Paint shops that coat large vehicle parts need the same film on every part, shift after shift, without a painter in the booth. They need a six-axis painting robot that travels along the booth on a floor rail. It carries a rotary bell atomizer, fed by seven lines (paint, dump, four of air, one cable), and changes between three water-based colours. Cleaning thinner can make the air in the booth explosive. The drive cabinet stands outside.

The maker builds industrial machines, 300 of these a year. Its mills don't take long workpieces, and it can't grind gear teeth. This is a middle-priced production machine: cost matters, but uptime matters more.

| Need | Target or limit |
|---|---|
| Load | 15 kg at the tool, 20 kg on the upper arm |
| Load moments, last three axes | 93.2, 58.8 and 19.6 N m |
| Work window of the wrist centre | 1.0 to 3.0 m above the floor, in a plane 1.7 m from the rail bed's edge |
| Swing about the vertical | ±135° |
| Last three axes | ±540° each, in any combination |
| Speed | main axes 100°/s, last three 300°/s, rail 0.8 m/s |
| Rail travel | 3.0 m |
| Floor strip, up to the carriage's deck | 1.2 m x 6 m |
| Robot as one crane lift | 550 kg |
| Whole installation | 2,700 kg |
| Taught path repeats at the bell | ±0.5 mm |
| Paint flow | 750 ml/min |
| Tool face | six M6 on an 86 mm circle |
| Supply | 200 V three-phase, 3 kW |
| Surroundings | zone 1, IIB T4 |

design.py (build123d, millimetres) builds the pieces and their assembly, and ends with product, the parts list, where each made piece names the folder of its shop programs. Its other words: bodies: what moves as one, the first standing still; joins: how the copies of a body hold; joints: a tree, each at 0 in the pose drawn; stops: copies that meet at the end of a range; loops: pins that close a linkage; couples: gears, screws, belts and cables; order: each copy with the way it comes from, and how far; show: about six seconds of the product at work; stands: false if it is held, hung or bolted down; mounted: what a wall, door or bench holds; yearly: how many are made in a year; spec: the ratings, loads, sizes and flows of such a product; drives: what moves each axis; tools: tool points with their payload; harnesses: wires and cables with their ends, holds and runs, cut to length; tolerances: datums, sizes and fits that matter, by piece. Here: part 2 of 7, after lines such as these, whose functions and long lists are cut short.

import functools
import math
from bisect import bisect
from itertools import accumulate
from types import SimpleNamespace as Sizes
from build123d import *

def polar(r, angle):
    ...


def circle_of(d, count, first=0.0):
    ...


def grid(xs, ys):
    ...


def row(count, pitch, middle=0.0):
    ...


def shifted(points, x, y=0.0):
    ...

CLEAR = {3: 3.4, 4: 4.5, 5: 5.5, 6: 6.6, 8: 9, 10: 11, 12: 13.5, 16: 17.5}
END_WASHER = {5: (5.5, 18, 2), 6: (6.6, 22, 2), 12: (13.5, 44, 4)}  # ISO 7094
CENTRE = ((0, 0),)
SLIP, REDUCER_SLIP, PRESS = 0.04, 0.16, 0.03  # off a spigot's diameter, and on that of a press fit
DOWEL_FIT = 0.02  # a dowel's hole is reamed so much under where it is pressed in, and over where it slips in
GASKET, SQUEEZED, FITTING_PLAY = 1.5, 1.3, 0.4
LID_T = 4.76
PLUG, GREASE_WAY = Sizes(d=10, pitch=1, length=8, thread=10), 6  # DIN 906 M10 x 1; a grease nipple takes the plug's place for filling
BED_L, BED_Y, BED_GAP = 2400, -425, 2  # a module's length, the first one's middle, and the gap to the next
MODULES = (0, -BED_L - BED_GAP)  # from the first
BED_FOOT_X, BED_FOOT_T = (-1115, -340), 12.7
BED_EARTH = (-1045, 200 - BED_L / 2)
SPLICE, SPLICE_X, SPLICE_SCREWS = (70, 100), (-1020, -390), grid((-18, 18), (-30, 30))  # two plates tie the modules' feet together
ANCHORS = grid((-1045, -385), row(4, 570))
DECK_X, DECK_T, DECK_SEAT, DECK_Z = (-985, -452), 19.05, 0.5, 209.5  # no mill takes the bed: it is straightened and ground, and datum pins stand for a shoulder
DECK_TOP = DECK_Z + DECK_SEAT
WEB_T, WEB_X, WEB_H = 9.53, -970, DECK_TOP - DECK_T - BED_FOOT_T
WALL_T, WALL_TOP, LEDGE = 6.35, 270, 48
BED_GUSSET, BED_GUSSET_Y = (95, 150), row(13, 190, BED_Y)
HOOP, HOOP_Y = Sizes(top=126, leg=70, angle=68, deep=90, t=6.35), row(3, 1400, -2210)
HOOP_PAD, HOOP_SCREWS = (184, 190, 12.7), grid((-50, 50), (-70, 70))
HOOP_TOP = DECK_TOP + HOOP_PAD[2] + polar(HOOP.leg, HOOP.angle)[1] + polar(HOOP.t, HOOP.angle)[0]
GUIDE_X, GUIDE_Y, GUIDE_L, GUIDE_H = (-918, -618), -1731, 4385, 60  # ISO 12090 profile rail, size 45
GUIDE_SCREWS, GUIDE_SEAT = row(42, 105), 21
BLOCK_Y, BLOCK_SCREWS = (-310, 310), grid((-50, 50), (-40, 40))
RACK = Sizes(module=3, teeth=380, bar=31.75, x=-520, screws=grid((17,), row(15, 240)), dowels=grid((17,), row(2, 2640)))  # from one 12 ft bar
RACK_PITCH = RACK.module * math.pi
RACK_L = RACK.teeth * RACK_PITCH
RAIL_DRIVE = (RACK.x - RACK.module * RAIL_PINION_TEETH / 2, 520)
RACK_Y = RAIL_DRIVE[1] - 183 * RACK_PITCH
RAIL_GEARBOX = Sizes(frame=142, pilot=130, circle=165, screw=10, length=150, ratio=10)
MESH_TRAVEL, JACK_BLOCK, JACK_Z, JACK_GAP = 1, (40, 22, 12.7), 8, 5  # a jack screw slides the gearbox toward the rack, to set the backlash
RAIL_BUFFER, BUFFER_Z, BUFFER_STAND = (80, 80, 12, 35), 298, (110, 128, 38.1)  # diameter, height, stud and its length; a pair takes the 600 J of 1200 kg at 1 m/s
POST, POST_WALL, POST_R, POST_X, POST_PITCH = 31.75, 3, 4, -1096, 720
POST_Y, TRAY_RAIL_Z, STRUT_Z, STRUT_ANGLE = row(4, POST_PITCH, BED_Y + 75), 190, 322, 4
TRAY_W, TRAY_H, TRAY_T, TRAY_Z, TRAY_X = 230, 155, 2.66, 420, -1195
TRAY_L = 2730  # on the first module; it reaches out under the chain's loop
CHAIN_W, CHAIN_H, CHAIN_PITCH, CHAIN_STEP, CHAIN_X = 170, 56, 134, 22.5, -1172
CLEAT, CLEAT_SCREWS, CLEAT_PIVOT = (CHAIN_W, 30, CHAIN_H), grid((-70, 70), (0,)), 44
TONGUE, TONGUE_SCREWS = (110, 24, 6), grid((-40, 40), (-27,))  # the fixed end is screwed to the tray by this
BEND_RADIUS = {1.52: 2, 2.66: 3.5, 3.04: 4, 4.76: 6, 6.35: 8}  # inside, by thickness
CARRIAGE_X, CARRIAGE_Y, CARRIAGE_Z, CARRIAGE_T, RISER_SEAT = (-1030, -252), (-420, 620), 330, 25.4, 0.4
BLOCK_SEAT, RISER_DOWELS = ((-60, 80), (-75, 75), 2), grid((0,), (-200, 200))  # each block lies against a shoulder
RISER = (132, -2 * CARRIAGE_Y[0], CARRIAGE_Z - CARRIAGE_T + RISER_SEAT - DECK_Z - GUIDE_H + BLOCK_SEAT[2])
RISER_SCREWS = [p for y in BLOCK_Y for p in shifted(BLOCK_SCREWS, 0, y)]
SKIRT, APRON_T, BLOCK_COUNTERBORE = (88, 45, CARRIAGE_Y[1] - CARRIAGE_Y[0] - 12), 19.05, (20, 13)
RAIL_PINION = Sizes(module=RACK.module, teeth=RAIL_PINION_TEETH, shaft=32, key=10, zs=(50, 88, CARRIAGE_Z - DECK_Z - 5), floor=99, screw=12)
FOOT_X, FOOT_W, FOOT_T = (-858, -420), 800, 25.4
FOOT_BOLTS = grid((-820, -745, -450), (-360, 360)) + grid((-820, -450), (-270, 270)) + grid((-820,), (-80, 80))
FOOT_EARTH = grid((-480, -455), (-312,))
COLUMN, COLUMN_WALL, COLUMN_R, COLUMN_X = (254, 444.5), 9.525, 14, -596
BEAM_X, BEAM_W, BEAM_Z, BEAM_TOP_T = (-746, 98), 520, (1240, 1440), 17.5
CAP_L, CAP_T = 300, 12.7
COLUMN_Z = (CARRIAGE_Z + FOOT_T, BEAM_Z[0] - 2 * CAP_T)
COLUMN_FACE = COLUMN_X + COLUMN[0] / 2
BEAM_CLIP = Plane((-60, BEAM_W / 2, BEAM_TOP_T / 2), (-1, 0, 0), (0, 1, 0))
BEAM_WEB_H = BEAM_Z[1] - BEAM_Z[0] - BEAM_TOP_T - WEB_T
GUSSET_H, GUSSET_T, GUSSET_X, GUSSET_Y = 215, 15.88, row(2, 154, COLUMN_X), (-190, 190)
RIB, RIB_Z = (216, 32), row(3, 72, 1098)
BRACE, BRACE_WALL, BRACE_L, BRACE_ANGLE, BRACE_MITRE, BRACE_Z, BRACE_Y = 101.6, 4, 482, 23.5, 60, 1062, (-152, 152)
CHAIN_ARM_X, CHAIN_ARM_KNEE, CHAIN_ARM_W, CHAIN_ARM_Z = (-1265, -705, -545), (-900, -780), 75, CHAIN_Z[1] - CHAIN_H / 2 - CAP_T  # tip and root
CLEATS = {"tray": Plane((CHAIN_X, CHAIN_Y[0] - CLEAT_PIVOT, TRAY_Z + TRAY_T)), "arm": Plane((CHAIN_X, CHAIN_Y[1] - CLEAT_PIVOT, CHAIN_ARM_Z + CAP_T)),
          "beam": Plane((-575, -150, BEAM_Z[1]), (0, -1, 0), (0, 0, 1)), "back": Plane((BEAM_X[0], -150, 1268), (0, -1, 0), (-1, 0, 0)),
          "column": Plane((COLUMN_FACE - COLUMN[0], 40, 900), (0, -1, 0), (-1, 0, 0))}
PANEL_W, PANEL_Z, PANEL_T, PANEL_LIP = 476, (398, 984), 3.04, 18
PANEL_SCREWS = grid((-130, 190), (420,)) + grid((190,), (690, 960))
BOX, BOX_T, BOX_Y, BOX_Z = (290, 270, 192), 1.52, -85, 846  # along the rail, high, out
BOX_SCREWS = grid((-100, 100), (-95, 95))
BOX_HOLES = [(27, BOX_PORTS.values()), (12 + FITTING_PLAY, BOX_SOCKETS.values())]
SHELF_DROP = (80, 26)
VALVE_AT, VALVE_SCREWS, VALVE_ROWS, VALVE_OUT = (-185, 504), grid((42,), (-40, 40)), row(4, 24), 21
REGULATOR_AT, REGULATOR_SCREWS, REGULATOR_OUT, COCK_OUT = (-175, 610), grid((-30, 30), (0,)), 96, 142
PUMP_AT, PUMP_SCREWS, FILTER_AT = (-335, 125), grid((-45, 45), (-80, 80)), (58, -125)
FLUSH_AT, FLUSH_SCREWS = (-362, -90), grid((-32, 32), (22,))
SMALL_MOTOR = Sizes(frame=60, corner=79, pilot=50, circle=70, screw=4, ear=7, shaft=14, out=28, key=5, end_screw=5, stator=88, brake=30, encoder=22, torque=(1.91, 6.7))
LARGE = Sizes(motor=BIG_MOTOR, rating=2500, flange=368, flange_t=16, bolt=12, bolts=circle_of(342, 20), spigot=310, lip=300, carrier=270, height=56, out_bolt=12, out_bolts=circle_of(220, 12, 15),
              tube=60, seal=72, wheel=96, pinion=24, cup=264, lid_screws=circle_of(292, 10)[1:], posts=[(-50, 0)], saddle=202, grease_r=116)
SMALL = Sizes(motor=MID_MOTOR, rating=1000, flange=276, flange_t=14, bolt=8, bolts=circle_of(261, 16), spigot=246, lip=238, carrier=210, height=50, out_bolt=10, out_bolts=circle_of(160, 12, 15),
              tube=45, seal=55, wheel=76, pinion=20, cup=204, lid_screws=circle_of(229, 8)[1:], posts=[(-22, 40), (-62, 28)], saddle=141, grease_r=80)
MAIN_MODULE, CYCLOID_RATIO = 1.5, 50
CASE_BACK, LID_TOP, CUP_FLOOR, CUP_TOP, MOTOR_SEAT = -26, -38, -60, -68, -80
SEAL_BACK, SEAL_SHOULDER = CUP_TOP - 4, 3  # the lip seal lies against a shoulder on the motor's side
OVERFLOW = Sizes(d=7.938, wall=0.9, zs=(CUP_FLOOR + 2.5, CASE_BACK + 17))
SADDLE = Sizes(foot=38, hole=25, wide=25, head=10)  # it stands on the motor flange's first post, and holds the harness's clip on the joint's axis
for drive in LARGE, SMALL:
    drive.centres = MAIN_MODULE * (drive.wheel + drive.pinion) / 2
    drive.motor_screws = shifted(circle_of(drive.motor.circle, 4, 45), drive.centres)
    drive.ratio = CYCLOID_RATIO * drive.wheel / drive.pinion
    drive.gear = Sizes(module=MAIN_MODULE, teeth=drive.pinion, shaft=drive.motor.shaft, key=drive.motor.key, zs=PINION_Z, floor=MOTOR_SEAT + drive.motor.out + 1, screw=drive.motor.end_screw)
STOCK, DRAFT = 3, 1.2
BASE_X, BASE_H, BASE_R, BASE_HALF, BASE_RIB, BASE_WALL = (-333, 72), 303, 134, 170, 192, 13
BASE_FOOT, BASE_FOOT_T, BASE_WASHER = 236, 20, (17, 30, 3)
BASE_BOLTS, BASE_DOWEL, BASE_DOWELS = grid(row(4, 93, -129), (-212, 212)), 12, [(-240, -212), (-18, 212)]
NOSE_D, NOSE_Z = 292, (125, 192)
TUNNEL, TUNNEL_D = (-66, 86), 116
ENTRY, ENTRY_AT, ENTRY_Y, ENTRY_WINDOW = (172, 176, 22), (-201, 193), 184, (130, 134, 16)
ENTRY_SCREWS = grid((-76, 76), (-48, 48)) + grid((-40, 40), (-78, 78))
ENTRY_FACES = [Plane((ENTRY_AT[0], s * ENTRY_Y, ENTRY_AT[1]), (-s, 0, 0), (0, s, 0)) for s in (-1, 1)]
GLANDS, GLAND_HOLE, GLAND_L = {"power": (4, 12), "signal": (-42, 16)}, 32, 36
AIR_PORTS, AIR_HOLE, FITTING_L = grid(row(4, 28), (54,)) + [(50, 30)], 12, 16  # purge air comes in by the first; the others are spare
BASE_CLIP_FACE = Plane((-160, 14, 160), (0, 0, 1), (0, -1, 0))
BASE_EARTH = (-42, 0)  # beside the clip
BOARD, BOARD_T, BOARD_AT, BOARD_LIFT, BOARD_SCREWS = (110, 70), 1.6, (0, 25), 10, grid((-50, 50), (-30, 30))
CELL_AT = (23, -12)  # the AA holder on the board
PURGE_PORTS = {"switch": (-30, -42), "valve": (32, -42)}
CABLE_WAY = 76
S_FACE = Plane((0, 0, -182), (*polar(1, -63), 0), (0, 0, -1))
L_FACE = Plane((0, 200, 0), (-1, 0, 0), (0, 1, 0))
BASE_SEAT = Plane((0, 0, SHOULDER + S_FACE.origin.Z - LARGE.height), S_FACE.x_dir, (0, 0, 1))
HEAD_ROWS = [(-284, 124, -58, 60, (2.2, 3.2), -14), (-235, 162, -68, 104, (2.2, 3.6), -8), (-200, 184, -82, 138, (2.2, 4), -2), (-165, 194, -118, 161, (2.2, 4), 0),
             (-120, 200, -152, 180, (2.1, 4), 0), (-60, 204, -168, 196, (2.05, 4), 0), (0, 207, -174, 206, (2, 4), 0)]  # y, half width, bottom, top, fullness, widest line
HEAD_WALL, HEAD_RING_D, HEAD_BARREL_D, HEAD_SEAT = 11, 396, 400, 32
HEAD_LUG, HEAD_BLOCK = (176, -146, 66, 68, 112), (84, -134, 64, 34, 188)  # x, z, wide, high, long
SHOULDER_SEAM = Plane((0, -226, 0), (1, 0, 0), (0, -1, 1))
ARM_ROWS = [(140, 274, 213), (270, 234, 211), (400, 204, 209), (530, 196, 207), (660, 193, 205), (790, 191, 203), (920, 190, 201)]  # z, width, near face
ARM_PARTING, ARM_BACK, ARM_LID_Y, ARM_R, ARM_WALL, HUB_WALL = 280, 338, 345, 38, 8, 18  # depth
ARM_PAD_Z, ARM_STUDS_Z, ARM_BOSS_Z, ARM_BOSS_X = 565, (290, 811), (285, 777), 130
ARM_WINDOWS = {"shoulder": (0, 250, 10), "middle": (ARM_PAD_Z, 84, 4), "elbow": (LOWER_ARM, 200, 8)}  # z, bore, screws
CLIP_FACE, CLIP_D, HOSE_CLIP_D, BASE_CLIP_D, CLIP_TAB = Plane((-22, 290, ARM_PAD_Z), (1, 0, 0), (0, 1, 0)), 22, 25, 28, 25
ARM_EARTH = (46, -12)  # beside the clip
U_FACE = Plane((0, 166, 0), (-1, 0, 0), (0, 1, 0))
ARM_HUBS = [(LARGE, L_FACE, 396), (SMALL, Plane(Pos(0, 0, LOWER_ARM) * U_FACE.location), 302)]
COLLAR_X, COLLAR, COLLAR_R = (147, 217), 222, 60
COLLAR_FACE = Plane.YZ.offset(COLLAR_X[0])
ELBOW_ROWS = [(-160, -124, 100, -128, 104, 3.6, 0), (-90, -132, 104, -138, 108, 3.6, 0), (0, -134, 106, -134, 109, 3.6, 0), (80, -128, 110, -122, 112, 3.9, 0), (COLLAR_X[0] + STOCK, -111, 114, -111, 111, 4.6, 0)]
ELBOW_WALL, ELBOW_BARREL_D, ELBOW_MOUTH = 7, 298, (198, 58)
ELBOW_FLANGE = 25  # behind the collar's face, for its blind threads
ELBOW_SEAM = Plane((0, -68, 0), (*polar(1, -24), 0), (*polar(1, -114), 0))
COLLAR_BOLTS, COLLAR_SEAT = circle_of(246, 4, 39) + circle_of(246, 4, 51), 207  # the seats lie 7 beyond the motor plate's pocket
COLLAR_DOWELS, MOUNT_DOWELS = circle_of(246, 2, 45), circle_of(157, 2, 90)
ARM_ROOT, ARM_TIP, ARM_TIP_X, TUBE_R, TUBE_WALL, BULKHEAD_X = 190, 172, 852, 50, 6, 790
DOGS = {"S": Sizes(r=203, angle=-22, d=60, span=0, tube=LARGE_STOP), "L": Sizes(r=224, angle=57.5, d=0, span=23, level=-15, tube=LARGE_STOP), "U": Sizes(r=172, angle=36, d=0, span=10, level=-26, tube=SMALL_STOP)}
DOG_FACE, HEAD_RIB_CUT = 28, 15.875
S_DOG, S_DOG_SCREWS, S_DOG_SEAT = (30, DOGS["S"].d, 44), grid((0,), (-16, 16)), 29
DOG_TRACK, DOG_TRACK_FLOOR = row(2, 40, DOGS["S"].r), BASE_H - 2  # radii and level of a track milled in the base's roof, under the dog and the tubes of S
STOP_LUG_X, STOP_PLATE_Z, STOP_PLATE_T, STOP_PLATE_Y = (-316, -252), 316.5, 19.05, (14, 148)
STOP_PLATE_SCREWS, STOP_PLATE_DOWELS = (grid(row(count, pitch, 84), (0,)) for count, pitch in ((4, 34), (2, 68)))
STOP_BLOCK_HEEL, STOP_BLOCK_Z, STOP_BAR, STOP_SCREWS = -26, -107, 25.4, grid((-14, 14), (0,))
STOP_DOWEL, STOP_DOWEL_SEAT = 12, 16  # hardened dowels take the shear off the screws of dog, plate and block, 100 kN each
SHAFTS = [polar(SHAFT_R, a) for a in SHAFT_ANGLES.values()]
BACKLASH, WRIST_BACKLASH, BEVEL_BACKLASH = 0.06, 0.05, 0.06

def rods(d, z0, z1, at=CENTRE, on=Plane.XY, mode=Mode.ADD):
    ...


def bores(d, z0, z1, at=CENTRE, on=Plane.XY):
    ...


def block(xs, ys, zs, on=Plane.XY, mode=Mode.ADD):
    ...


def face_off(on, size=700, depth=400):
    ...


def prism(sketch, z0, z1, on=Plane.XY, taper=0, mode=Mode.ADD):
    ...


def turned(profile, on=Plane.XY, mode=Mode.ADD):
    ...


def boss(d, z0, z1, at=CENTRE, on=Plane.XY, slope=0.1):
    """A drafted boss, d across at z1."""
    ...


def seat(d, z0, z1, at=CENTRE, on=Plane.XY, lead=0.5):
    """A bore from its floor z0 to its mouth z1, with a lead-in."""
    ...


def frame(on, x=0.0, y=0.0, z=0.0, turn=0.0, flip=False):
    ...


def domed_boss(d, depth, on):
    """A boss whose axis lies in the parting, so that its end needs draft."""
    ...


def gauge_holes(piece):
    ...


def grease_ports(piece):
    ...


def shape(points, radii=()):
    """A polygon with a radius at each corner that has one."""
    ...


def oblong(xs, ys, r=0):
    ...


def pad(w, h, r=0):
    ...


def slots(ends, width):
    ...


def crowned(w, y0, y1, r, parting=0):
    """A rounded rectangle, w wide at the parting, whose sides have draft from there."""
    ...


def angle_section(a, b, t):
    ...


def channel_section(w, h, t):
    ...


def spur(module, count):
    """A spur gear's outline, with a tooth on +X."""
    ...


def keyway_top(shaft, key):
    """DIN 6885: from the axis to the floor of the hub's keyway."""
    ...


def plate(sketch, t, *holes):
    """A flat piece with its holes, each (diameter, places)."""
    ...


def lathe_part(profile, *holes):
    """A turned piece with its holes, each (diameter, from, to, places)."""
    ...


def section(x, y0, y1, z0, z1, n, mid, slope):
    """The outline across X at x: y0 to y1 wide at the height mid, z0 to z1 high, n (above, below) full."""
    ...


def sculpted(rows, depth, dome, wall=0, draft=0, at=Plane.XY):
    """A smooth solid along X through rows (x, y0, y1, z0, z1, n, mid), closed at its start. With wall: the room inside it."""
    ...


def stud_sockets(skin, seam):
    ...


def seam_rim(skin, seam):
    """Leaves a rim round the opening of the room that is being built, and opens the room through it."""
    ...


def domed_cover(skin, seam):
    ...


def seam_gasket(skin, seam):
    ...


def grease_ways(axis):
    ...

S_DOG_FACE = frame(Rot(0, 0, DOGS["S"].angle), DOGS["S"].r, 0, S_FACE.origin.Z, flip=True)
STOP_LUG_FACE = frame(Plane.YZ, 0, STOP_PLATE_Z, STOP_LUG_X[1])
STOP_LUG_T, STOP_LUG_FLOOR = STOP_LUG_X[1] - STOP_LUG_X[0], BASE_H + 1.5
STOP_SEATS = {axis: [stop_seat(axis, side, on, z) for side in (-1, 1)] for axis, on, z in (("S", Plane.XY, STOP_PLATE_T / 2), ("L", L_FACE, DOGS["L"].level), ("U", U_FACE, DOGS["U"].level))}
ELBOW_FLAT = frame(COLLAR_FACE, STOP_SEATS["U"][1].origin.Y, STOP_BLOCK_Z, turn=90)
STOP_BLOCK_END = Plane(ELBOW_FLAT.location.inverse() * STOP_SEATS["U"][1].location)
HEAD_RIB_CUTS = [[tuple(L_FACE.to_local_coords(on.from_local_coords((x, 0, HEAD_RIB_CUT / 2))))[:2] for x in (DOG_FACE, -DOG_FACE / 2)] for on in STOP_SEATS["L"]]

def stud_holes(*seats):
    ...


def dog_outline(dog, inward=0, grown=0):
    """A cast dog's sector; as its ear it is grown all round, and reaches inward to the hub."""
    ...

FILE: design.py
def make_stop_block():
    with BuildPart() as stop:
        block((STOP_BLOCK_HEEL, 60), row(2, STOP_BAR), (0, STOP_BAR))
        face_off(STOP_BLOCK_END)
        bores(CLEAR[10], 0, STOP_BAR, STOP_SCREWS)
        bores(STOP_DOWEL - DOWEL_FIT, 0, STOP_BAR)
        stud_holes(STOP_BLOCK_END)
    return stop.part


# Rail bed: a welded box on a foot plate. It is stress-relieved and straightened, and then the seats are ground; the master guide lies against datum pins, and the rack is dowelled
ALONG_BED = (-BED_L / 2, BED_L / 2)
WALL_X = DECK_X[1] + WALL_T
DECK_SEATS = [*((x - 24, x + 24) for x in GUIDE_X), (RACK.x - 5, RACK.x + RACK.bar)]
DECKS, HOOP_X, SPLICE_Y = ("Bed deck", "Extension deck"), sum(GUIDE_X) / 2, BED_Y + sum(MODULES) / 2
GUIDE_HOLES = shifted(grid(GUIDE_X, GUIDE_SCREWS), 0, GUIDE_Y)
DATUM_PINS = grid((GUIDE_X[1] - (45 + 8) / 2,), row(6, 840, GUIDE_Y))  # the master rail is pushed against these; the other is set parallel from the carriage
RACK_HOLES, RACK_DOWELS = (shifted(holes, RACK.x, RACK_Y) for holes in (RACK.screws, RACK.dowels))
HOOP_HOLES = [p for y in HOOP_Y for p in shifted(HOOP_SCREWS, HOOP_X, y)]
SPLICE_HOLES = [p for x in SPLICE_X for p in shifted(SPLICE_SCREWS, x, SPLICE_Y)]


def on_module(k, points):
    """Those of the points that lie on module k, from its middle."""
    return [(x, y) for x, y in shifted(points, 0, -BED_Y - MODULES[k]) if abs(y) < BED_L / 2]


FOOT_SPLICE_HOLES = on_module(0, SPLICE_HOLES) + on_module(1, SPLICE_HOLES)


def folded(outline, length, t=0, *holes):
    """Folded sheet: its web lies on XY and its bends run along Y."""
    with BuildPart() as part:
        prism(outline, -length / 2, length / 2, Plane.XZ)
        for d, at in holes:
            bores(d, 0, t, at)
    return part.part


def gusset(out, high, t):
    return plate(shape([(0, 0), (out, 0), (out, 12), (12, high), (0, high)]), t)


def square_tube(w, h, wall, r, length):
    with BuildPart() as tube:
        prism(pad(w, h, r), 0, length)
        prism(pad(w - 2 * wall, h - 2 * wall, r - wall), 0, length, mode=Mode.SUBTRACT)
    return tube.part


def make_bed_foot():
    return plate(oblong(BED_FOOT_X, ALONG_BED, 10), BED_FOOT_T, (18, ANCHORS), (6, [BED_EARTH]), (10, FOOT_SPLICE_HOLES))


def make_splice_plate():
    return plate(pad(*SPLICE, 6), WEB_T, (CLEAR[10], SPLICE_SCREWS))


def make_bed_web():
    return plate(oblong(ALONG_BED, (0, WEB_H)), WEB_T)


def make_bed_bulkhead():
    return plate(oblong((WEB_X + WEB_T, DECK_X[1]), (0, WEB_H)), WEB_T, (80, grid(row(2, 240, sum(DECK_X) / 2), (WEB_H / 2,))))


def make_bed_wall():
    return folded(angle_section(WALL_TOP - BED_FOOT_T, LEDGE, WALL_T), BED_L)


def deck(k):
    with BuildPart() as part:
        add(plate(oblong(DECK_X, ALONG_BED), DECK_T, *((d, on_module(k, holes)) for d, holes in ((12, GUIDE_HOLES), (10, HOOP_HOLES), (8, RACK_HOLES), (8 - DOWEL_FIT, RACK_DOWELS + DATUM_PINS)))))
        for xs in DECK_SEATS:
            block(xs, ALONG_BED, (DECK_T - DECK_SEAT, DECK_T), mode=Mode.SUBTRACT)
    return part.part


def make_bed_deck():
    return deck(0)


def make_extension_deck():
    return deck(1)


def make_bed_gusset():
    return gusset(*BED_GUSSET, WEB_T)


def make_cover_hoop():
    """A strap folded twice, drawn on its back."""
    t, r, (c, s) = HOOP.t, BEND_RADIUS[HOOP.t], polar(1, HOOP.angle)
    x, z = HOOP.top / 2 + HOOP.leg * c, HOOP.leg * s
    half = [(HOOP.top / 2, 0), (x, z), (x - t * s, z + t * c), (HOOP.top / 2 - t * s / (1 + c), t)]
    return folded(shape(half + [(-u, v) for u, v in half[::-1]], (r + t, 0, 0, r, r, 0, 0, r + t)), HOOP.deep)


def make_hoop_pad():
    return plate(pad(*HOOP_PAD[:2], 6), HOOP_PAD[2], (CLEAR[10], HOOP_SCREWS))


def make_buffer_stand():
    (wide, high, t), (d, _, stud, _) = BUFFER_STAND, RAIL_BUFFER
    return plate(shape([(-wide / 2, 0), (wide / 2, 0), (d / 2, high), (-d / 2, high)], (0, 0, 10, 10)), t, (stud, [(0, BUFFER_Z - DECK_TOP)]))


def make_rack():
    m, flank = RACK.module, math.tan(math.radians(20))
    gap = [(depth, side * (RACK_PITCH / 4 + BACKLASH - depth * flank)) for depth, side in ((-1.2 * m, -1), (1.25 * m, -1), (1.25 * m, 1), (-1.2 * m, 1))]
    with BuildPart() as rack:
        with BuildSketch():
            add(oblong((-m, RACK.bar - m), (-RACK_L / 2, RACK_L / 2)))
            with GridLocations(1, RACK_PITCH, 1, RACK.teeth + 1):
                Polygon(*gap, align=None, mode=Mode.SUBTRACT)
        extrude(amount=RACK.bar)
        bores(CLEAR[8], 0, RACK.bar, RACK.screws)
        bores(8 + DOWEL_FIT, 0, RACK.bar, RACK.dowels)
    return rack.part


def make_rail_pinion():
    return keyed_pinion(RAIL_PINION)


# Chain tray
TRAY_POST_L, TRAY_ARM_L, BAY = TRAY_Z - POST - BED_FOOT_T, 195, POST_PITCH - POST
STRUT_L = BAY / math.cos(math.radians(STRUT_ANGLE))
TRAY_Y = BED_Y - (BED_L - TRAY_L) / 2
TRAYS = ("Chain tray", "Extension tray")
TRAY_HOLES = shifted(TONGUE_SCREWS, CHAIN_X - TRAY_X, CLEATS["tray"].origin.Y - TRAY_Y)


def make_tray_post():
    return square_tube(POST, POST, POST_WALL, POST_R, TRAY_POST_L)


def make_tray_stringer():
    return square_tube(POST, POST, POST_WALL, POST_R, BED_L)


def make_tray_rail():
    return square_tube(POST, POST, POST_WALL, POST_R, BAY)


def make_tray_strut():
    with BuildPart() as strut:
        add(Pos(0, 0, -10) * square_tube(POST, POST, POST_WALL, POST_R, STRUT_L + 20))
        for z in 0, STRUT_L:
            face_off(frame(Pos(0, 0, z) * Rot(0, STRUT_ANGLE, 0), flip=z == 0), 50, 50)
    return strut.part


def make_tray_arm():
    return square_tube(POST, POST, POST_WALL, POST_R, TRAY_ARM_L)


def make_chain_tray():
    return folded(channel_section(TRAY_W, TRAY_H, TRAY_T), TRAY_L, TRAY_T, (CLEAR[6], TRAY_HOLES))


def make_extension_tray():
    """The supply lines lie in it on their way to the chain's fixed end."""
    return folded(channel_section(TRAY_W, TRAY_H, TRAY_T), BED_L)


# Carriage
CARRIAGE_BLOCK_HOLES = [p for x in GUIDE_X for p in shifted(RISER_SCREWS, x)]
RISER_SEATS = [((x - RISER[0] / 2 - 2, x + RISER[0] / 2 + 2), (-RISER[1] / 2 - 5, RISER[1] / 2 + 5)) for x in GUIDE_X]
GEARBOX_SCREWS = circle_of(RAIL_GEARBOX.circle, 4, 45)
GEARBOX_SLOT = grid(row(2, MESH_TRAVEL, RAIL_DRIVE[0]), RAIL_DRIVE[1:])
CARRIAGE_DOWELS = shifted(RISER_DOWELS, GUIDE_X[0])  # only the first riser is dowelled; the second riser follows its own guide until it is screwed down


def make_carriage_plate():
    with BuildPart() as part:
        prism(oblong(CARRIAGE_X, CARRIAGE_Y, 6), 0, CARRIAGE_T)
        for xs, ys in RISER_SEATS:
            block(xs, ys, (0, RISER_SEAT), mode=Mode.SUBTRACT)
        for centre in GEARBOX_SLOT:
            bores(RAIL_GEARBOX.pilot, 0, CARRIAGE_T, [centre])
        bores(10 + DOWEL_FIT, 0, CARRIAGE_T, CARRIAGE_DOWELS)
        bores(RAIL_GEARBOX.screw, 0, CARRIAGE_T, shifted(GEARBOX_SCREWS, *RAIL_DRIVE))
        bores(CLEAR[12], 0, CARRIAGE_T, CARRIAGE_BLOCK_HOLES)
        bores(BLOCK_COUNTERBORE[0], CARRIAGE_T - BLOCK_COUNTERBORE[1], CARRIAGE_T, CARRIAGE_BLOCK_HOLES)
        bores(16, 0, CARRIAGE_T, FOOT_BOLTS)
        bores(8, 0, CARRIAGE_T, shifted(PUMP_SCREWS, *PUMP_AT) + shifted(FLUSH_SCREWS, *FLUSH_AT))
    return part.part


def block_seat():
    return oblong(*BLOCK_SEAT[:2], 9)


def make_riser_bar():
    with BuildPart() as riser:
        add(plate(pad(*RISER[:2]), RISER[2], (CLEAR[12], RISER_SCREWS), (10 - DOWEL_FIT, RISER_DOWELS)))
        for y in BLOCK_Y:
            prism(block_seat(), 0, BLOCK_SEAT[2], frame(Plane.XY, 0, y), mode=Mode.SUBTRACT)
    return riser.part


def make_jack_block():
    wide, high, t = JACK_BLOCK
    return plate(oblong(row(2, wide), (0, high), (0, 0, 3, 3)), t, (6, [(0, JACK_Z)]))


def make_carriage_skirt():
    return folded(angle_section(*SKIRT[:2], WALL_T), SKIRT[2])


def make_carriage_apron():
    """Meets the far buffers, and screens the pinion; it steps over the hoops and the rack."""
    top, low = CARRIAGE_Z - CARRIAGE_T, BUFFER_Z - RAIL_BUFFER[0] / 2 - 5
    xs = (GUIDE_X[0] - RISER[0] / 2, *row(2, HOOP_PAD[0], HOOP_X), GUIDE_X[1] + 30, RACK.x - 9, RACK.x + 20)
    zs = (low, round(HOOP_TOP) + 3, low, DECK_TOP + 6, low)
    return plate(shape([(xs[0], top), *((x, z) for k, z in enumerate(zs) for x in xs[k:k + 2]), (xs[-1], top)]), APRON_T)


# Pedestal
COLUMN_SCREWS = PANEL_SCREWS + shifted(BOX_SCREWS, BOX_Y, BOX_Z) + shifted(VALVE_SCREWS, *VALVE_AT) + shifted(REGULATOR_SCREWS, *REGULATOR_AT)
BEAM_CLEAT_HOLES = [tuple(CLEATS["beam"].from_local_coords(p))[:2] for p in CLEAT_SCREWS]
BEAM_BACK_HOLES = shifted(CLEAT_SCREWS, CLEATS["back"].origin.Y, CLEATS["back"].origin.Z - BEAM_Z[0] - WEB_T)
COLUMN_CLEAT = Plane(Pos(-COLUMN_X, 0, -COLUMN_Z[0]) * CLEATS["column"].location)
CHAIN_ARM_HOLES = shifted(CLEAT_SCREWS, CHAIN_X, CLEATS["arm"].origin.Y)
BRACE_PLANES = [Plane(Pos(COLUMN_FACE, y, BRACE_Z) * Rot(0, 90 - BRACE_ANGLE, 0)) for y in BRACE_Y]


def make_pedestal_foot():
    with BuildPart() as foot:
        add(plate(oblong(FOOT_X, (-FOOT_W / 2, FOOT_W / 2), 6), FOOT_T, (CLEAR[16], FOOT_BOLTS), (120, [(COLUMN_X, 0)])))
        bores(6, FOOT_T - 12, FOOT_T, FOOT_EARTH)
    return foot.part


def make_column():
    with BuildPart() as column:
        add(square_tube(*COLUMN, COLUMN_WALL, COLUMN_R, COLUMN_Z[1] - COLUMN_Z[0]))
        bores(6, -COLUMN_WALL, 0, shifted(COLUMN_SCREWS, 0, -COLUMN_Z[0]), Plane.YZ.offset(COLUMN[0] / 2))
        bores(6, -COLUMN_WALL, 0, CLEAT_SCREWS, COLUMN_CLEAT)
    return column.part


def make_front_gusset():
    return gusset((FOOT_W - COLUMN[1]) / 2 - 6, GUSSET_H, GUSSET_T)


def make_side_gusset():
    return gusset(COLUMN_X - COLUMN[0] / 2 - FOOT_X[0] - 4, GUSSET_H, GUSSET_T)


def make_column_rib():
    return plate(oblong((-RIB[0] / 2, RIB[0] / 2), (0, RIB[1]), (0, 0, 5, 5)), CAP_T)


def make_column_cap():
    return plate(pad(CAP_L, BEAM_W), CAP_T, (120, CENTRE))


def make_beam_floor():
    """The braces end in two oval holes."""
    rise = math.radians(BRACE_ANGLE)
    middle = COLUMN_FACE + (BEAM_Z[0] + WEB_T / 2 - BRACE_Z) / math.tan(rise)
    slide = WEB_T / math.tan(rise)
    with BuildPart() as floor:
        with BuildSketch():
            add(oblong(BEAM_X, (-BEAM_W / 2, BEAM_W / 2)))
            with Locations(*grid(row(2, slide, middle), BRACE_Y)):
                Ellipse(BRACE / 2 / math.sin(rise) + 0.6, BRACE / 2 + 0.03, mode=Mode.SUBTRACT)
            with Locations(*grid((middle,), BRACE_Y)):
                Rectangle(slide, BRACE + 0.06, mode=Mode.SUBTRACT)
            with Locations((COLUMN_X, 0)):
                Circle(60, mode=Mode.SUBTRACT)
        extrude(amount=WEB_T)
    return floor.part


def make_beam_side():
    return plate(oblong(BEAM_X, (0, BEAM_WEB_H)), WEB_T)


def beam_web(*holes):
    return plate(oblong((WEB_T - BEAM_W / 2, BEAM_W / 2 - WEB_T), (0, BEAM_WEB_H)), WEB_T, *holes)


def make_beam_end():
    return beam_web()


def make_beam_back():
    return beam_web((6, BEAM_BACK_HOLES))


def make_beam_top():
    with BuildPart() as top:
        add(plate(oblong(BEAM_X, (-BEAM_W / 2, BEAM_W / 2)), BEAM_TOP_T, (16, BASE_BOLTS), (BASE_DOWEL - DOWEL_FIT, BASE_DOWELS), (6, BEAM_CLEAT_HOLES)))
        bores(6, -12, 0, on=BEAM_CLIP)
    return top.part


def make_brace():
    with BuildPart() as brace:
        rods(BRACE, -60, BRACE_L + 120)
        bores(BRACE - 2 * BRACE_WALL, -60, BRACE_L + 120)
        face_off(frame(Rot(0, BRACE_ANGLE, 0), flip=True), 200)
        face_off(frame(Pos(0, 0, BRACE_L) * Rot(0, -BRACE_MITRE, 0)), 300)
    return brace.part


def make_chain_arm():
    """Reaches from the column's far side out over the tray."""
    (tip, *root), (near, far), y = CHAIN_ARM_X, row(2, CHAIN_ARM_W, CLEATS["arm"].origin.Y), COLUMN[1] / 2
    return plate(shape([(root[0], y), (root[1], y), (CHAIN_ARM_KNEE[1], far), (tip, far), (tip, near), (CHAIN_ARM_KNEE[0], near)], (0, 0, 40, 5, 5, 60)), CAP_T, (6, CHAIN_ARM_HOLES))


# Process equipment
PANEL_MID = sum(PANEL_Z) / 2
DOOR_STRIP, DOOR_PILOT, STRIP_HOLES = (BOX[0] - 2 * BOX_T, 24), 3, grid(row(2, 150), (0,))
STRIP_Y = row(2, BOX[1] - DOOR_STRIP[1])
DOOR_SCREWS = [p for y in STRIP_Y for p in shifted(STRIP_HOLES, 0, y)]


def make_valve_panel():
    return folded(channel_section(PANEL_W, PANEL_LIP, PANEL_T), PANEL_Z[1] - PANEL_Z[0], PANEL_T, (CLEAR[6], shifted(COLUMN_SCREWS, 0, -PANEL_MID)))

def make_process_box():
    with BuildPart() as box:
        add(folded(channel_section(BOX[0], BOX[2], BOX_T), BOX[1], BOX_T, (CLEAR[6], BOX_SCREWS)))
        for d, places in BOX_HOLES:
            bores(d, 0, BOX[0], places, Plane.YZ)
    return box.part


def make_box_roof():
    return plate(pad(BOX[0], BOX[2], 2), BOX_T)


def make_door_strip():
    return plate(pad(*DOOR_STRIP), BOX_T, (DOOR_PILOT, STRIP_HOLES))


def make_box_door():
    """Screwed on from the front, so that it comes off beside the pump."""
    return plate(pad(*BOX[:2], 2), BOX_T, (CLEAR[4], DOOR_SCREWS))


def make_box_shelf():
    half = BOX[2] / 2
    with BuildPart() as shelf:
        add(folded(channel_section(BOX[0], SHELF_DROP[0], PANEL_T), BOX[2]))
        prism(shape([(-half, SHELF_DROP[0]), (half, SHELF_DROP[1]), (half, SHELF_DROP[0])]), -BOX[0], BOX[0], Plane.YZ, mode=Mode.SUBTRACT)
    return shelf.part


# Base
def base_side(inset, bottom):
    return oblong((BASE_X[0] + inset, BASE_X[1] - inset), (bottom, BASE_H - inset), (6, 6, BASE_R - inset, 10))


SIDES = [(Plane.XZ, 1), (Plane.XZ, -1)]


def base_outside():
    with BuildPart() as outside:
        for on, way in SIDES:
            prism(base_side(0, 2), 0, way * BASE_RIB, on, DRAFT)
            prism(oblong((BASE_X[0] - 2, BASE_X[1] + 2), (-5.8, BASE_FOOT_T + 7)), 0, way * BASE_FOOT, on, 1)
            prism(base_side(17, BASE_FOOT_T + 4), way * BASE_RIB, way * BASE_HALF, on, 10, Mode.SUBTRACT)
            prism(oblong((-320, -248), (BASE_H - 12, BASE_H + 25), 6), 0, way * 150, on, DRAFT)  # lug for the stop plate
            boss(40, way * (BASE_HALF - 1), way * (BASE_HALF + 2), [(TUNNEL[0], 219)], on, 0.5)
        boss(24, 132, 147, [(35, 286)], Plane.XZ)
        turned([(0, NOSE_Z[0]), (130, NOSE_Z[0]), (NOSE_D - 50, NOSE_Z[1] - 8), (NOSE_D, NOSE_Z[1]), (NOSE_D, BASE_H - 2), (LARGE.carrier - 10, BASE_H + 2), (0, BASE_H + 2)])
        for on in ENTRY_FACES:
            prism(pad(ENTRY[0] + 2, ENTRY[1] + 2, ENTRY[2] + 1), BASE_HALF - ENTRY_Y - 1, STOCK, on, 3)
        turned([(0, -200), (TUNNEL_D + 4, -200), (TUNNEL_D - 5, 0), (TUNNEL_D + 4, 200), (0, 200)], frame(Plane.XZ, *TUNNEL), Mode.SUBTRACT)
    return outside.part


def base_room():
    roof = BASE_SEAT.origin.Z - 30
    with BuildPart() as room:
        prism(base_side(BASE_WALL + 2, BASE_WALL), BASE_WALL - BASE_HALF, BASE_HALF - BASE_WALL, Plane.XZ)
        bores(NOSE_D, roof, BASE_H)
        rods(NOSE_D - 2 * BASE_WALL, NOSE_Z[1] + BASE_WALL, roof)
        bores(TUNNEL_D + 2 * BASE_WALL - 4, -BASE_HALF, BASE_HALF, [TUNNEL], Plane.XZ)
        prism(shape([(-177, 0), (-110, 0), (-110, 120), (-143, 177), (-177, 177)], (0, 0, 0, 12, 12)), -BASE_CLIP_FACE.origin.Y - 16, -BASE_CLIP_FACE.origin.Y, Plane.XZ, mode=Mode.SUBTRACT)  # web
        rods(CABLE_WAY, roof, BASE_H)
        rods(LARGE.carrier - 2 * STOCK, STOCK, 20, on=BASE_SEAT)
        for on in ENTRY_FACES:
            prism(pad(*ENTRY_WINDOW), -40, STOCK + 1, on)
    return room.part


BASE_SEAT_BOLTS, BASE_GREASE_WAYS = ([(x, -y) for x, y in holes] for holes in (LARGE.out_bolts, grease_ways("S")))


def make_base():
    with BuildPart() as base:
        add(base_outside())
        add(base_room(), mode=Mode.SUBTRACT)
        face_off(frame(Plane.XY, flip=True))
        bores(CLEAR[16], 0, BASE_FOOT_T, BASE_BOLTS)
        bores(BASE_DOWEL + DOWEL_FIT, 0, BASE_FOOT_T, BASE_DOWELS)
        for side in (-1, 1):
            block((BASE_X[0] - 5, BASE_X[1] + 5), (side * (BASE_RIB + 2), side * BASE_FOOT), (BASE_FOOT_T, BASE_FOOT_T + 10), mode=Mode.SUBTRACT)
        bores(LARGE.carrier, 0, 20, on=BASE_SEAT)
        bores(LARGE.out_bolt, -20, 0, BASE_SEAT_BOLTS, BASE_SEAT)
        for on in ENTRY_FACES:
            prism(pad(ENTRY[0] + 3, ENTRY[1] + 3, ENTRY[2]), 0, STOCK + 1, on, mode=Mode.SUBTRACT)
            bores(6, -12, 0, ENTRY_SCREWS, on)
        bores(6, -16, 0, [*CENTRE, BASE_EARTH], BASE_CLIP_FACE)
        for x, way in zip(STOP_LUG_X, (-1, 1)):
            block((x, x + 10 * way), (-BASE_HALF, BASE_HALF), (STOP_LUG_FLOOR, BASE_H + 30), mode=Mode.SUBTRACT)
        inner, outer = (2 * r for r in DOG_TRACK)
        turned([(inner, DOG_TRACK_FLOOR), (outer, DOG_TRACK_FLOOR), (outer, BASE_H + STOCK), (inner, BASE_H + STOCK)], mode=Mode.SUBTRACT)
        bores(CLEAR[10], -STOP_LUG_T, 0, STOP_PLATE_SCREWS, STOP_LUG_FACE)
        bores(STOP_DOWEL + DOWEL_FIT, -STOP_DOWEL_SEAT - 1, 0, STOP_PLATE_DOWELS, STOP_LUG_FACE)
        bores(GREASE_WAY, -15, 0, BASE_GREASE_WAYS, BASE_SEAT)
        grease_ports("base")
        gauge_holes("base")
    return base.part


def make_entry_plate():
    return plate(pad(*ENTRY), LID_T, (CLEAR[6], ENTRY_SCREWS), (GLAND_HOLE + FITTING_PLAY, GLANDS.values()), (AIR_HOLE + FITTING_PLAY, AIR_PORTS))


def make_purge_plate():
    return plate(pad(*ENTRY), LID_T, (CLEAR[6], ENTRY_SCREWS), (AIR_HOLE + FITTING_PLAY, PURGE_PORTS.values()), (3, shifted(BOARD_SCREWS, *BOARD_AT)))


def window_gasket(outer, window, screws, m):
    with BuildPart() as gasket:
        prism(pad(*outer), 0, GASKET)
        prism(pad(*window), 0, GASKET, mode=Mode.SUBTRACT)
        bores(CLEAR[m], 0, GASKET, screws)
    return gasket.part


def make_entry_gasket():
    return window_gasket(ENTRY, ENTRY_WINDOW, ENTRY_SCREWS, 6)


def make_battery_board():
    return plate(pad(*BOARD), BOARD_T, (3.2, BOARD_SCREWS), (2.6, shifted([(-23.2, 6), (23.2, -6)], *CELL_AT)))


# Turning head
@functools.cache
def head_skin(wall=0):
    rows = [(y, -half, half, z0, z1, n, mid) for y, half, z0, z1, n, mid in HEAD_ROWS]
    return sculpted(rows, 24, True, wall, at=Plane((0, 0, 0), (0, 1, 0), (0, 0, 1)))


def head_back(wall, y):
    """From the widest section back to the round barrel of axis 2."""
    r = HEAD_BARREL_D / 2 - wall
    widest = head_skin(wall).faces().sort_by(Axis.Y)[-1].outer_wire()
    return Solid.make_loft([widest, Plane((0, 0, 0), (0, 1, 0), (0, 0, 1)) * section(y, -r, r, HEAD_ROWS[-1][2] + 6 + wall, r, (2, 2.6), 0, 0)], ruled=True)


def head_outside():
    x, z, wide, high, long = HEAD_LUG
    with BuildPart() as outside:
        add([head_skin(), head_back(0, L_FACE.origin.Y - 20)])
        turned([(0, -105), (HEAD_RING_D, -105), (HEAD_RING_D, STOCK), (0, STOCK)], S_FACE)
        turned([(0, -200), (HEAD_BARREL_D + 10, -200), (HEAD_BARREL_D + 2, STOCK), (0, STOCK)], frame(L_FACE, turn=-90))
        for side in (-1, 1):  # the front lug carries the stop dog of axis 1
            prism(pad(wide, high + 10, (4, 4, 22, 22)), 0, long, frame(Plane.XZ, side * x, z - 5), DRAFT)
            prism(pad(*HEAD_BLOCK[2:4], 5), 0, HEAD_BLOCK[4], frame(Plane.XZ, side * HEAD_BLOCK[0], HEAD_BLOCK[1]), DRAFT)
        for on in STOP_SEATS["L"]:  # behind the lugs, two ribs carry the stop tubes of axis 2
            corners = [on.from_local_coords((x, 0, z)) for x, z in ((-60, 6), (17, 6), (17, -28), (-60, -64))]
            prism(shape([(p.X, p.Z) for p in corners], (0, 6, 14)), 0, 1 - L_FACE.origin.Y, Plane.XZ, DRAFT)
        domed_boss(50, 18, frame(Plane.YZ, 0, 30, 213, 90))
        face_off(S_FACE.offset(STOCK))
    return outside.part


def head_room():
    with BuildPart() as room:
        add(head_skin(HEAD_WALL))
        rods(HEAD_BARREL_D - 2 * HEAD_WALL + 4, -201, -HEAD_SEAT, on=frame(L_FACE, turn=-90))
        face_off(S_FACE.offset(-HEAD_SEAT))
        rods(LARGE.spigot + 30, -100, -HEAD_SEAT, on=S_FACE)
        seam_rim(head_skin, "shoulder")
        for on in S_FACE, L_FACE:
            rods(LARGE.spigot - 2 * STOCK, -HEAD_SEAT - 1, STOCK + 1, on=on)
    return room.part


def reducer_seat(drive, on, thread):
    seat(drive.spigot, LID_TOP - 8, 0, on=on, lead=1)
    bores(drive.bolt, -thread, 0, drive.bolts, on)


def make_turning_head():
    with BuildPart() as head:
        add(head_outside())
        add(head_room(), mode=Mode.SUBTRACT)
        for on in S_FACE, L_FACE, SHOULDER_SEAM:
            face_off(on)
        for on in S_FACE, L_FACE:
            reducer_seat(LARGE, on, 22)
        stud_sockets(head_skin, "shoulder")
        prism(slots(HEAD_RIB_CUTS, HEAD_RIB_CUT), 2 * DOGS["L"].level, 0, L_FACE, mode=Mode.SUBTRACT)
        stud_holes(*STOP_SEATS["L"])
        bores(12, -24, 0, S_DOG_SCREWS, S_DOG_FACE)
        bores(STOP_DOWEL + DOWEL_FIT, -STOP_DOWEL_SEAT - 1, 0, on=S_DOG_FACE)
        gauge_holes("head")
    return head.part


def make_shoulder_cover():
    return domed_cover(head_skin, "shoulder")


def make_shoulder_gasket():
    return seam_gasket(head_skin, "shoulder")


# Main drives
def motor_flange_outside(drive):
    rim, half = drive.spigot - 4, drive.motor.frame / 2 + 3
    with BuildPart() as outside:
        turned([(0, CUP_TOP), (drive.cup - 6, CUP_TOP, 6), (drive.cup, LID_TOP - 1, 4), (drive.spigot, LID_TOP - 1), (drive.spigot, CASE_BACK + 5), (0, CASE_BACK + 5)])
        prism(pad(2 * half, 2 * half, 0.3 * half), LID_TOP, MOTOR_SEAT - 2, frame(Plane.XY, drive.centres - 1), DRAFT)
        boss(20, CUP_TOP + 1, MOTOR_SEAT - 2, drive.posts)
        boss(drive.seal + 18, CUP_TOP + 1, SEAL_BACK)
        turned([(0, MOTOR_SEAT - 10), (rim - 4, MOTOR_SEAT - 10), (rim, CASE_BACK + 5), (0, CASE_BACK + 5)], mode=Mode.INTERSECT)
    return outside.part


def motor_flange_room(drive):
    return lathe_part([(0, CASE_BACK + 6), (drive.cup - 16, CASE_BACK + 6), (drive.cup - 20, CUP_FLOOR, 2), (0, CUP_FLOOR)])


def motor_flange(drive):
    """Closes the grease room, and carries the motor off centre."""
    with BuildPart() as flange:
        add(motor_flange_outside(drive))
        add(motor_flange_room(drive), mode=Mode.SUBTRACT)
        pilot = drive.carrier + 4 - REDUCER_SLIP
        turned([(0, CASE_BACK + 3), (pilot, CASE_BACK + 3, 0.5), (pilot, CASE_BACK), (400, CASE_BACK), (400, 0), (0, 0)], mode=Mode.SUBTRACT)
        face_off(frame(Plane.XY, z=MOTOR_SEAT, flip=True))
        seat(drive.motor.pilot, MOTOR_SEAT + 5, MOTOR_SEAT, [(drive.centres, 0)])
        bores(pinion_room(drive), MOTOR_SEAT, CUP_FLOOR + 1, [(drive.centres, 0)])
        bores(drive.seal - 2 * SEAL_SHOULDER, MOTOR_SEAT, CUP_TOP)
        seat(drive.seal, CUP_TOP, CUP_FLOOR)
        bores(drive.motor.screw, MOTOR_SEAT, MOTOR_SEAT + 13, drive.motor_screws)
        bores(8, MOTOR_SEAT, MOTOR_SEAT + 13, drive.posts)
        bores(CLEAR[6], LID_TOP, CASE_BACK, drive.lid_screws)
        bores(11, LID_TOP - 2, LID_TOP, drive.lid_screws)
    return flange.part


def pinion_room(drive):
    return MAIN_MODULE * (drive.pinion + 2) + 3


def make_large_motor_flange():
    return motor_flange(LARGE)


def make_small_motor_flange():
    return motor_flange(SMALL)


def centre_tube_section(drive):
    return [(drive.tube - 6, SEAL_BACK - 2, 1), (drive.tube, SEAL_BACK - 2, 1), (drive.tube, drive.height - 30), (drive.tube + 1.05, drive.height - 28),
            (drive.tube + 1.05, drive.height - 1, 0.5), (drive.tube - 6, drive.height - 1, 1.5)]


def make_large_centre_tube():
    return lathe_part(centre_tube_section(LARGE))


def make_small_centre_tube():
    return lathe_part(centre_tube_section(SMALL))


def make_overflow_pipe():
    with BuildPart() as pipe:
        rods(OVERFLOW.d, *OVERFLOW.zs)
        bores(OVERFLOW.d - 2 * OVERFLOW.wall, *OVERFLOW.zs)
    return pipe.part


def pinion_section(gear):
    """A hub that stays under the roots, then the toothed part. A screw in the shaft's end draws it against the shaft's shoulder, by a washer in the recess."""
    tip, hub = gear.module * (gear.teeth + 2), math.floor(gear.module * (gear.teeth - 2.5) - 0.2)
    bore, recess, zs = gear.shaft + 0.02, END_WASHER[gear.screw][1] + 0.5, gear.zs
    return [(bore, zs[0], 0.5), (hub, zs[0], 0.5), (hub, zs[1]), (tip, zs[1]), (tip, zs[2]), (recess, zs[2], 0.3), (recess, gear.floor), (bore, gear.floor)]


def cut_teeth(module, count, z0, z1):
    with BuildPart(mode=Mode.PRIVATE) as gaps:
        rods(module * (count + 4), z0, z1)
        prism(spur(module, count), z0, z1, mode=Mode.SUBTRACT)
    add(gaps.part, mode=Mode.SUBTRACT)


def keyed_pinion(gear):
    with BuildPart() as pinion:
        turned(pinion_section(gear))
        cut_teeth(gear.module, gear.teeth, *gear.zs[1:])
        block((0, keyway_top(gear.shaft, gear.key)), row(2, gear.key), gear.zs[::2], mode=Mode.SUBTRACT)
    return pinion.part


def make_large_motor_pinion():
    return keyed_pinion(LARGE.gear)


def make_small_motor_pinion():
    return keyed_pinion(SMALL.gear)


def cable_saddle(drive):
    """Carries the harness's clip far beyond the centre tube, so that a long straight stretch takes the joint's twist."""
    with BuildPart() as saddle:
        add(folded(angle_section(SADDLE.foot, drive.saddle + SADDLE.head, LID_T), SADDLE.wide, LID_T, (CLEAR[8], [(SADDLE.hole, 0)])))
        bores(6, -LID_T, 0, on=saddle_face(drive))
    return saddle.part


def saddle_face(drive):
    return Plane((0, 0, drive.saddle), (0, 1, 0), (-1, 0, 0))


def make_large_cable_saddle():
    return cable_saddle(LARGE)


def make_small_cable_saddle():
    return cable_saddle(SMALL)


# Lower arm
def arm_beam(wall):
    return Solid.make_loft([Pos(0, 0, z) * crowned(w - 2 * wall, y + wall, ARM_BACK - wall, ARM_R - wall, ARM_PARTING).face().outer_wire() for z, w, y in ARM_ROWS])


def arm_window(name):
    z, d, count = ARM_WINDOWS[name]
    return Plane((0, ARM_LID_Y, z), (-1, 0, 0), (0, 1, 0)), d, circle_of(d + 20, count, 180 / count)


ARM_BOSSES = [Plane((side * ARM_BOSS_X, ARM_PARTING, z), (0, side, 0), (side, 0, 0)) for side in (-1, 1) for z in ARM_BOSS_Z]


def lower_arm_outside():
    with BuildPart() as outside:
        add(arm_beam(0))
        for axis, (drive, on, d) in zip("LU", ARM_HUBS):
            dog, parting, back = DOGS[axis], ARM_PARTING - on.origin.Y, ARM_LID_Y + STOCK - on.origin.Y
            for z, taper in (dog.level - DOG_FACE / 2 + 1, DRAFT), (10, -DRAFT):
                prism(dog_outline(dog), dog.level, z, on, taper)
            for z, taper in (7, DRAFT), (parting + 4, 30):
                prism(dog_outline(dog, 14, 3), parting, z, on, taper)
            turned([(0, 4), (d - 0.04 * parting, 4), (d, parting), (d - 2, back - 32, 8), (d - 60, back), (0, back)], frame(on, turn=90 if drive is SMALL else -90))
            turned([(0, 3), (drive.flange + 7, 3), (drive.flange + 4, drive.height - 21, 3), (drive.lip + 8, drive.height - 11), (drive.carrier + 8, drive.height - 5.5),
                    (drive.carrier - 6, drive.height - 5.5), (drive.carrier - 8, drive.height - STOCK), (0, drive.height - STOCK)], on, Mode.SUBTRACT)  # the skirt hides the reducer
        boss(74, -215, -203, [(0, ARM_PAD_Z)], Plane.XZ, 0.4)
        for z, y in zip(ARM_STUDS_Z, (205, 197)):
            boss(24, -y - 12, -y, [(0, z)], Plane.XZ, 0.4)
        on, d, _ = arm_window("middle")
        boss(d + 40, -14, STOCK, on=on)
        for on in ARM_BOSSES:
            turned([(0, -40), (44, -40), (38, 1), (0, 4)], on)
    return outside.part


def lower_arm_room():
    with BuildPart() as room:
        add(arm_beam(ARM_WALL))
        for drive, on, d in ARM_HUBS:
            floor, back = drive.height + HUB_WALL + 2, ARM_LID_Y - 16 - on.origin.Y
            bores(d - 2, 0, floor, on=on)
            turned([(0, floor), (d - 22, floor, 5), (d - 22, back - 20), (d - 62, back), (0, back)], on)
        for name in ARM_WINDOWS:
            on, d, _ = arm_window(name)
            rods(d, -20, STOCK + 1, on=on)
        for place in *CENTRE, ARM_EARTH:
            turned([(0, -90), (34, -90), (22, 2), (0, 2)], frame(CLIP_FACE, *place), Mode.SUBTRACT)
        prism(dog_outline(DOGS["L"], 18, 3), 10, 36, L_FACE, mode=Mode.SUBTRACT)  # ties the dog to the hub's rim
    return room.part


def make_lower_arm():
    with BuildPart() as arm:
        add(lower_arm_outside())
        add(lower_arm_room(), mode=Mode.SUBTRACT)
        face_off(arm_window("middle")[0], 900)
        for axis, (drive, on, _) in zip("LU", ARM_HUBS):
            floor = drive.height + HUB_WALL
            seat(drive.carrier, drive.height, drive.height - 6, on=on, lead=1)
            bores(CLEAR[drive.out_bolt], drive.height, floor, drive.out_bolts, on)
            bores(CABLE_WAY, drive.height, floor + 3, on=on)
            bores(2 * drive.out_bolt, floor, floor + 3, drive.out_bolts, on)
            bores(GREASE_WAY, drive.height, drive.height + 10, grease_ways(axis), on)
        for name in ARM_WINDOWS:
            on, _, screws = arm_window(name)
            bores(5, -11, 0, screws, on)
        for on in ARM_BOSSES:
            bores(44, 0, 5, on=on)
            bores(6, -12, 0, on=on)
        bores(26, 0, 3, [*CENTRE, ARM_EARTH], CLIP_FACE)
        bores(6, -12, 0, [*CENTRE, ARM_EARTH], CLIP_FACE)
        grease_ports("lower arm")
        gauge_holes("lower arm")
    return arm.part


def arm_lid(name, t, ring=False):
    _, d, screws = arm_window(name)
    with BuildPart() as lid:
        rods(d + 38, 0, t)
        bores(CLEAR[5], 0, t, screws)
        if ring:
            bores(d, 0, t)
    return lid.part


def make_shoulder_lid():
    return arm_lid("shoulder", LID_T)


def make_middle_lid():
    return arm_lid("middle", LID_T)


def make_elbow_lid():
    return arm_lid("elbow", LID_T)


def make_shoulder_lid_gasket():
    return arm_lid("shoulder", GASKET, ring=True)


def make_middle_lid_gasket():
    return arm_lid("middle", GASKET, ring=True)


def make_elbow_lid_gasket():
    return arm_lid("elbow", GASKET, ring=True)


# Elbow housing
@functools.cache
def elbow_skin(wall=0):
    with BuildPart() as skin:
        add(sculpted(ELBOW_ROWS, 32, False, wall, draft=2))
        for lean in (-DRAFT, DRAFT):
            face_off(frame(Pos(ELBOW_ROWS[0][0] + wall + 0.5, 0, 0) * Rot(0, lean - 90, 0)))
    return skin.part.solid()


def elbow_outside():
    with BuildPart() as outside:
        add(elbow_skin())
        turned([(0, -112), (190, -112), (ELBOW_BARREL_D, -62, 10), (ELBOW_BARREL_D, STOCK), (0, STOCK)], U_FACE)
        prism(oblong((82, COLLAR_X[0] + 8), (100, 156), 8), 0, -136, taper=DRAFT)  # lug of the stop block
        prism(oblong((82, COLLAR_X[0] + 8), (100, 156), 8), 0, 12, taper=25)
        prism(oblong((-36, 36), (8, 110), 22), 0, -153, taper=DRAFT)  # boss on the underside
        for y, z in (8, -150), (148, -158):
            boss(30, z + 18, z, [(0, y)])
        prism(shape([(-54, 0), (13, 0), (13, -16), (-54, -46)], (0, 2, 8)), -16, 16, Plane(STOP_SEATS["U"][0].location * Plane.XZ.location))  # lug of the rear stop tube
        face_off(COLLAR_FACE.offset(STOCK))
    return outside.part


def elbow_room():
    with BuildPart() as room:
        add(elbow_skin(ELBOW_WALL))
        turned([(0, -108), (178, -108), (ELBOW_BARREL_D - 22, -62), (ELBOW_BARREL_D - 22, -24), (0, -24)], U_FACE)
        face_off(COLLAR_FACE.offset(-ELBOW_FLANGE))
        seam_rim(elbow_skin, "elbow")
        prism(pad(ELBOW_MOUTH[0], *ELBOW_MOUTH), -ELBOW_FLANGE - 2, STOCK + 1, COLLAR_FACE)
        prism(pad(SMALL_MOTOR.frame + 4, SMALL_MOTOR.frame + 4, 11), 7, COLLAR_X[0] - 23, frame(Plane.YZ, *SHAFTS[1], turn=45))
        rods(SMALL.spigot - 2 * STOCK, -25, STOCK + 1, on=U_FACE)
    return room.part


def make_elbow_housing():
    with BuildPart() as housing:
        add(elbow_outside())
        add(elbow_room(), mode=Mode.SUBTRACT)
        for on in U_FACE, COLLAR_FACE, ELBOW_SEAM:
            face_off(on)
        reducer_seat(SMALL, U_FACE, 18)
        bores(8, -17, 0, COLLAR_BOLTS, COLLAR_FACE)
        bores(6 + DOWEL_FIT, -10, 0, COLLAR_DOWELS, COLLAR_FACE)
        bores(10, -17, 0, STOP_SCREWS, ELBOW_FLAT)
        bores(STOP_DOWEL + DOWEL_FIT, -STOP_DOWEL_SEAT - 1, 0, on=ELBOW_FLAT)
        stud_holes(STOP_SEATS["U"][0])
        gauge_holes("elbow")
        stud_sockets(elbow_skin, "elbow")
    return housing.part


def make_elbow_cover():
    return domed_cover(elbow_skin, "elbow")


def make_elbow_gasket():
    return seam_gasket(elbow_skin, "elbow")


# Upper arm
TIP_FACE = Plane.YZ.offset(ARM_TIP_X)


def arm_tube(stations):
    """A ruled tube through rounded squares: x, across, corner radius."""
    return Solid.make_loft([Plane((x, 0, 0), (0, 0, -1), (1, 0, 0)) * crowned(size + 1, -size / 2, size / 2, r).face().outer_wire() for x, size, r in stations], ruled=True)


def arm_across(x):
    return ARM_ROOT + (ARM_TIP - ARM_ROOT) * (x - COLLAR_X[1]) / (ARM_TIP_X - COLLAR_X[1])
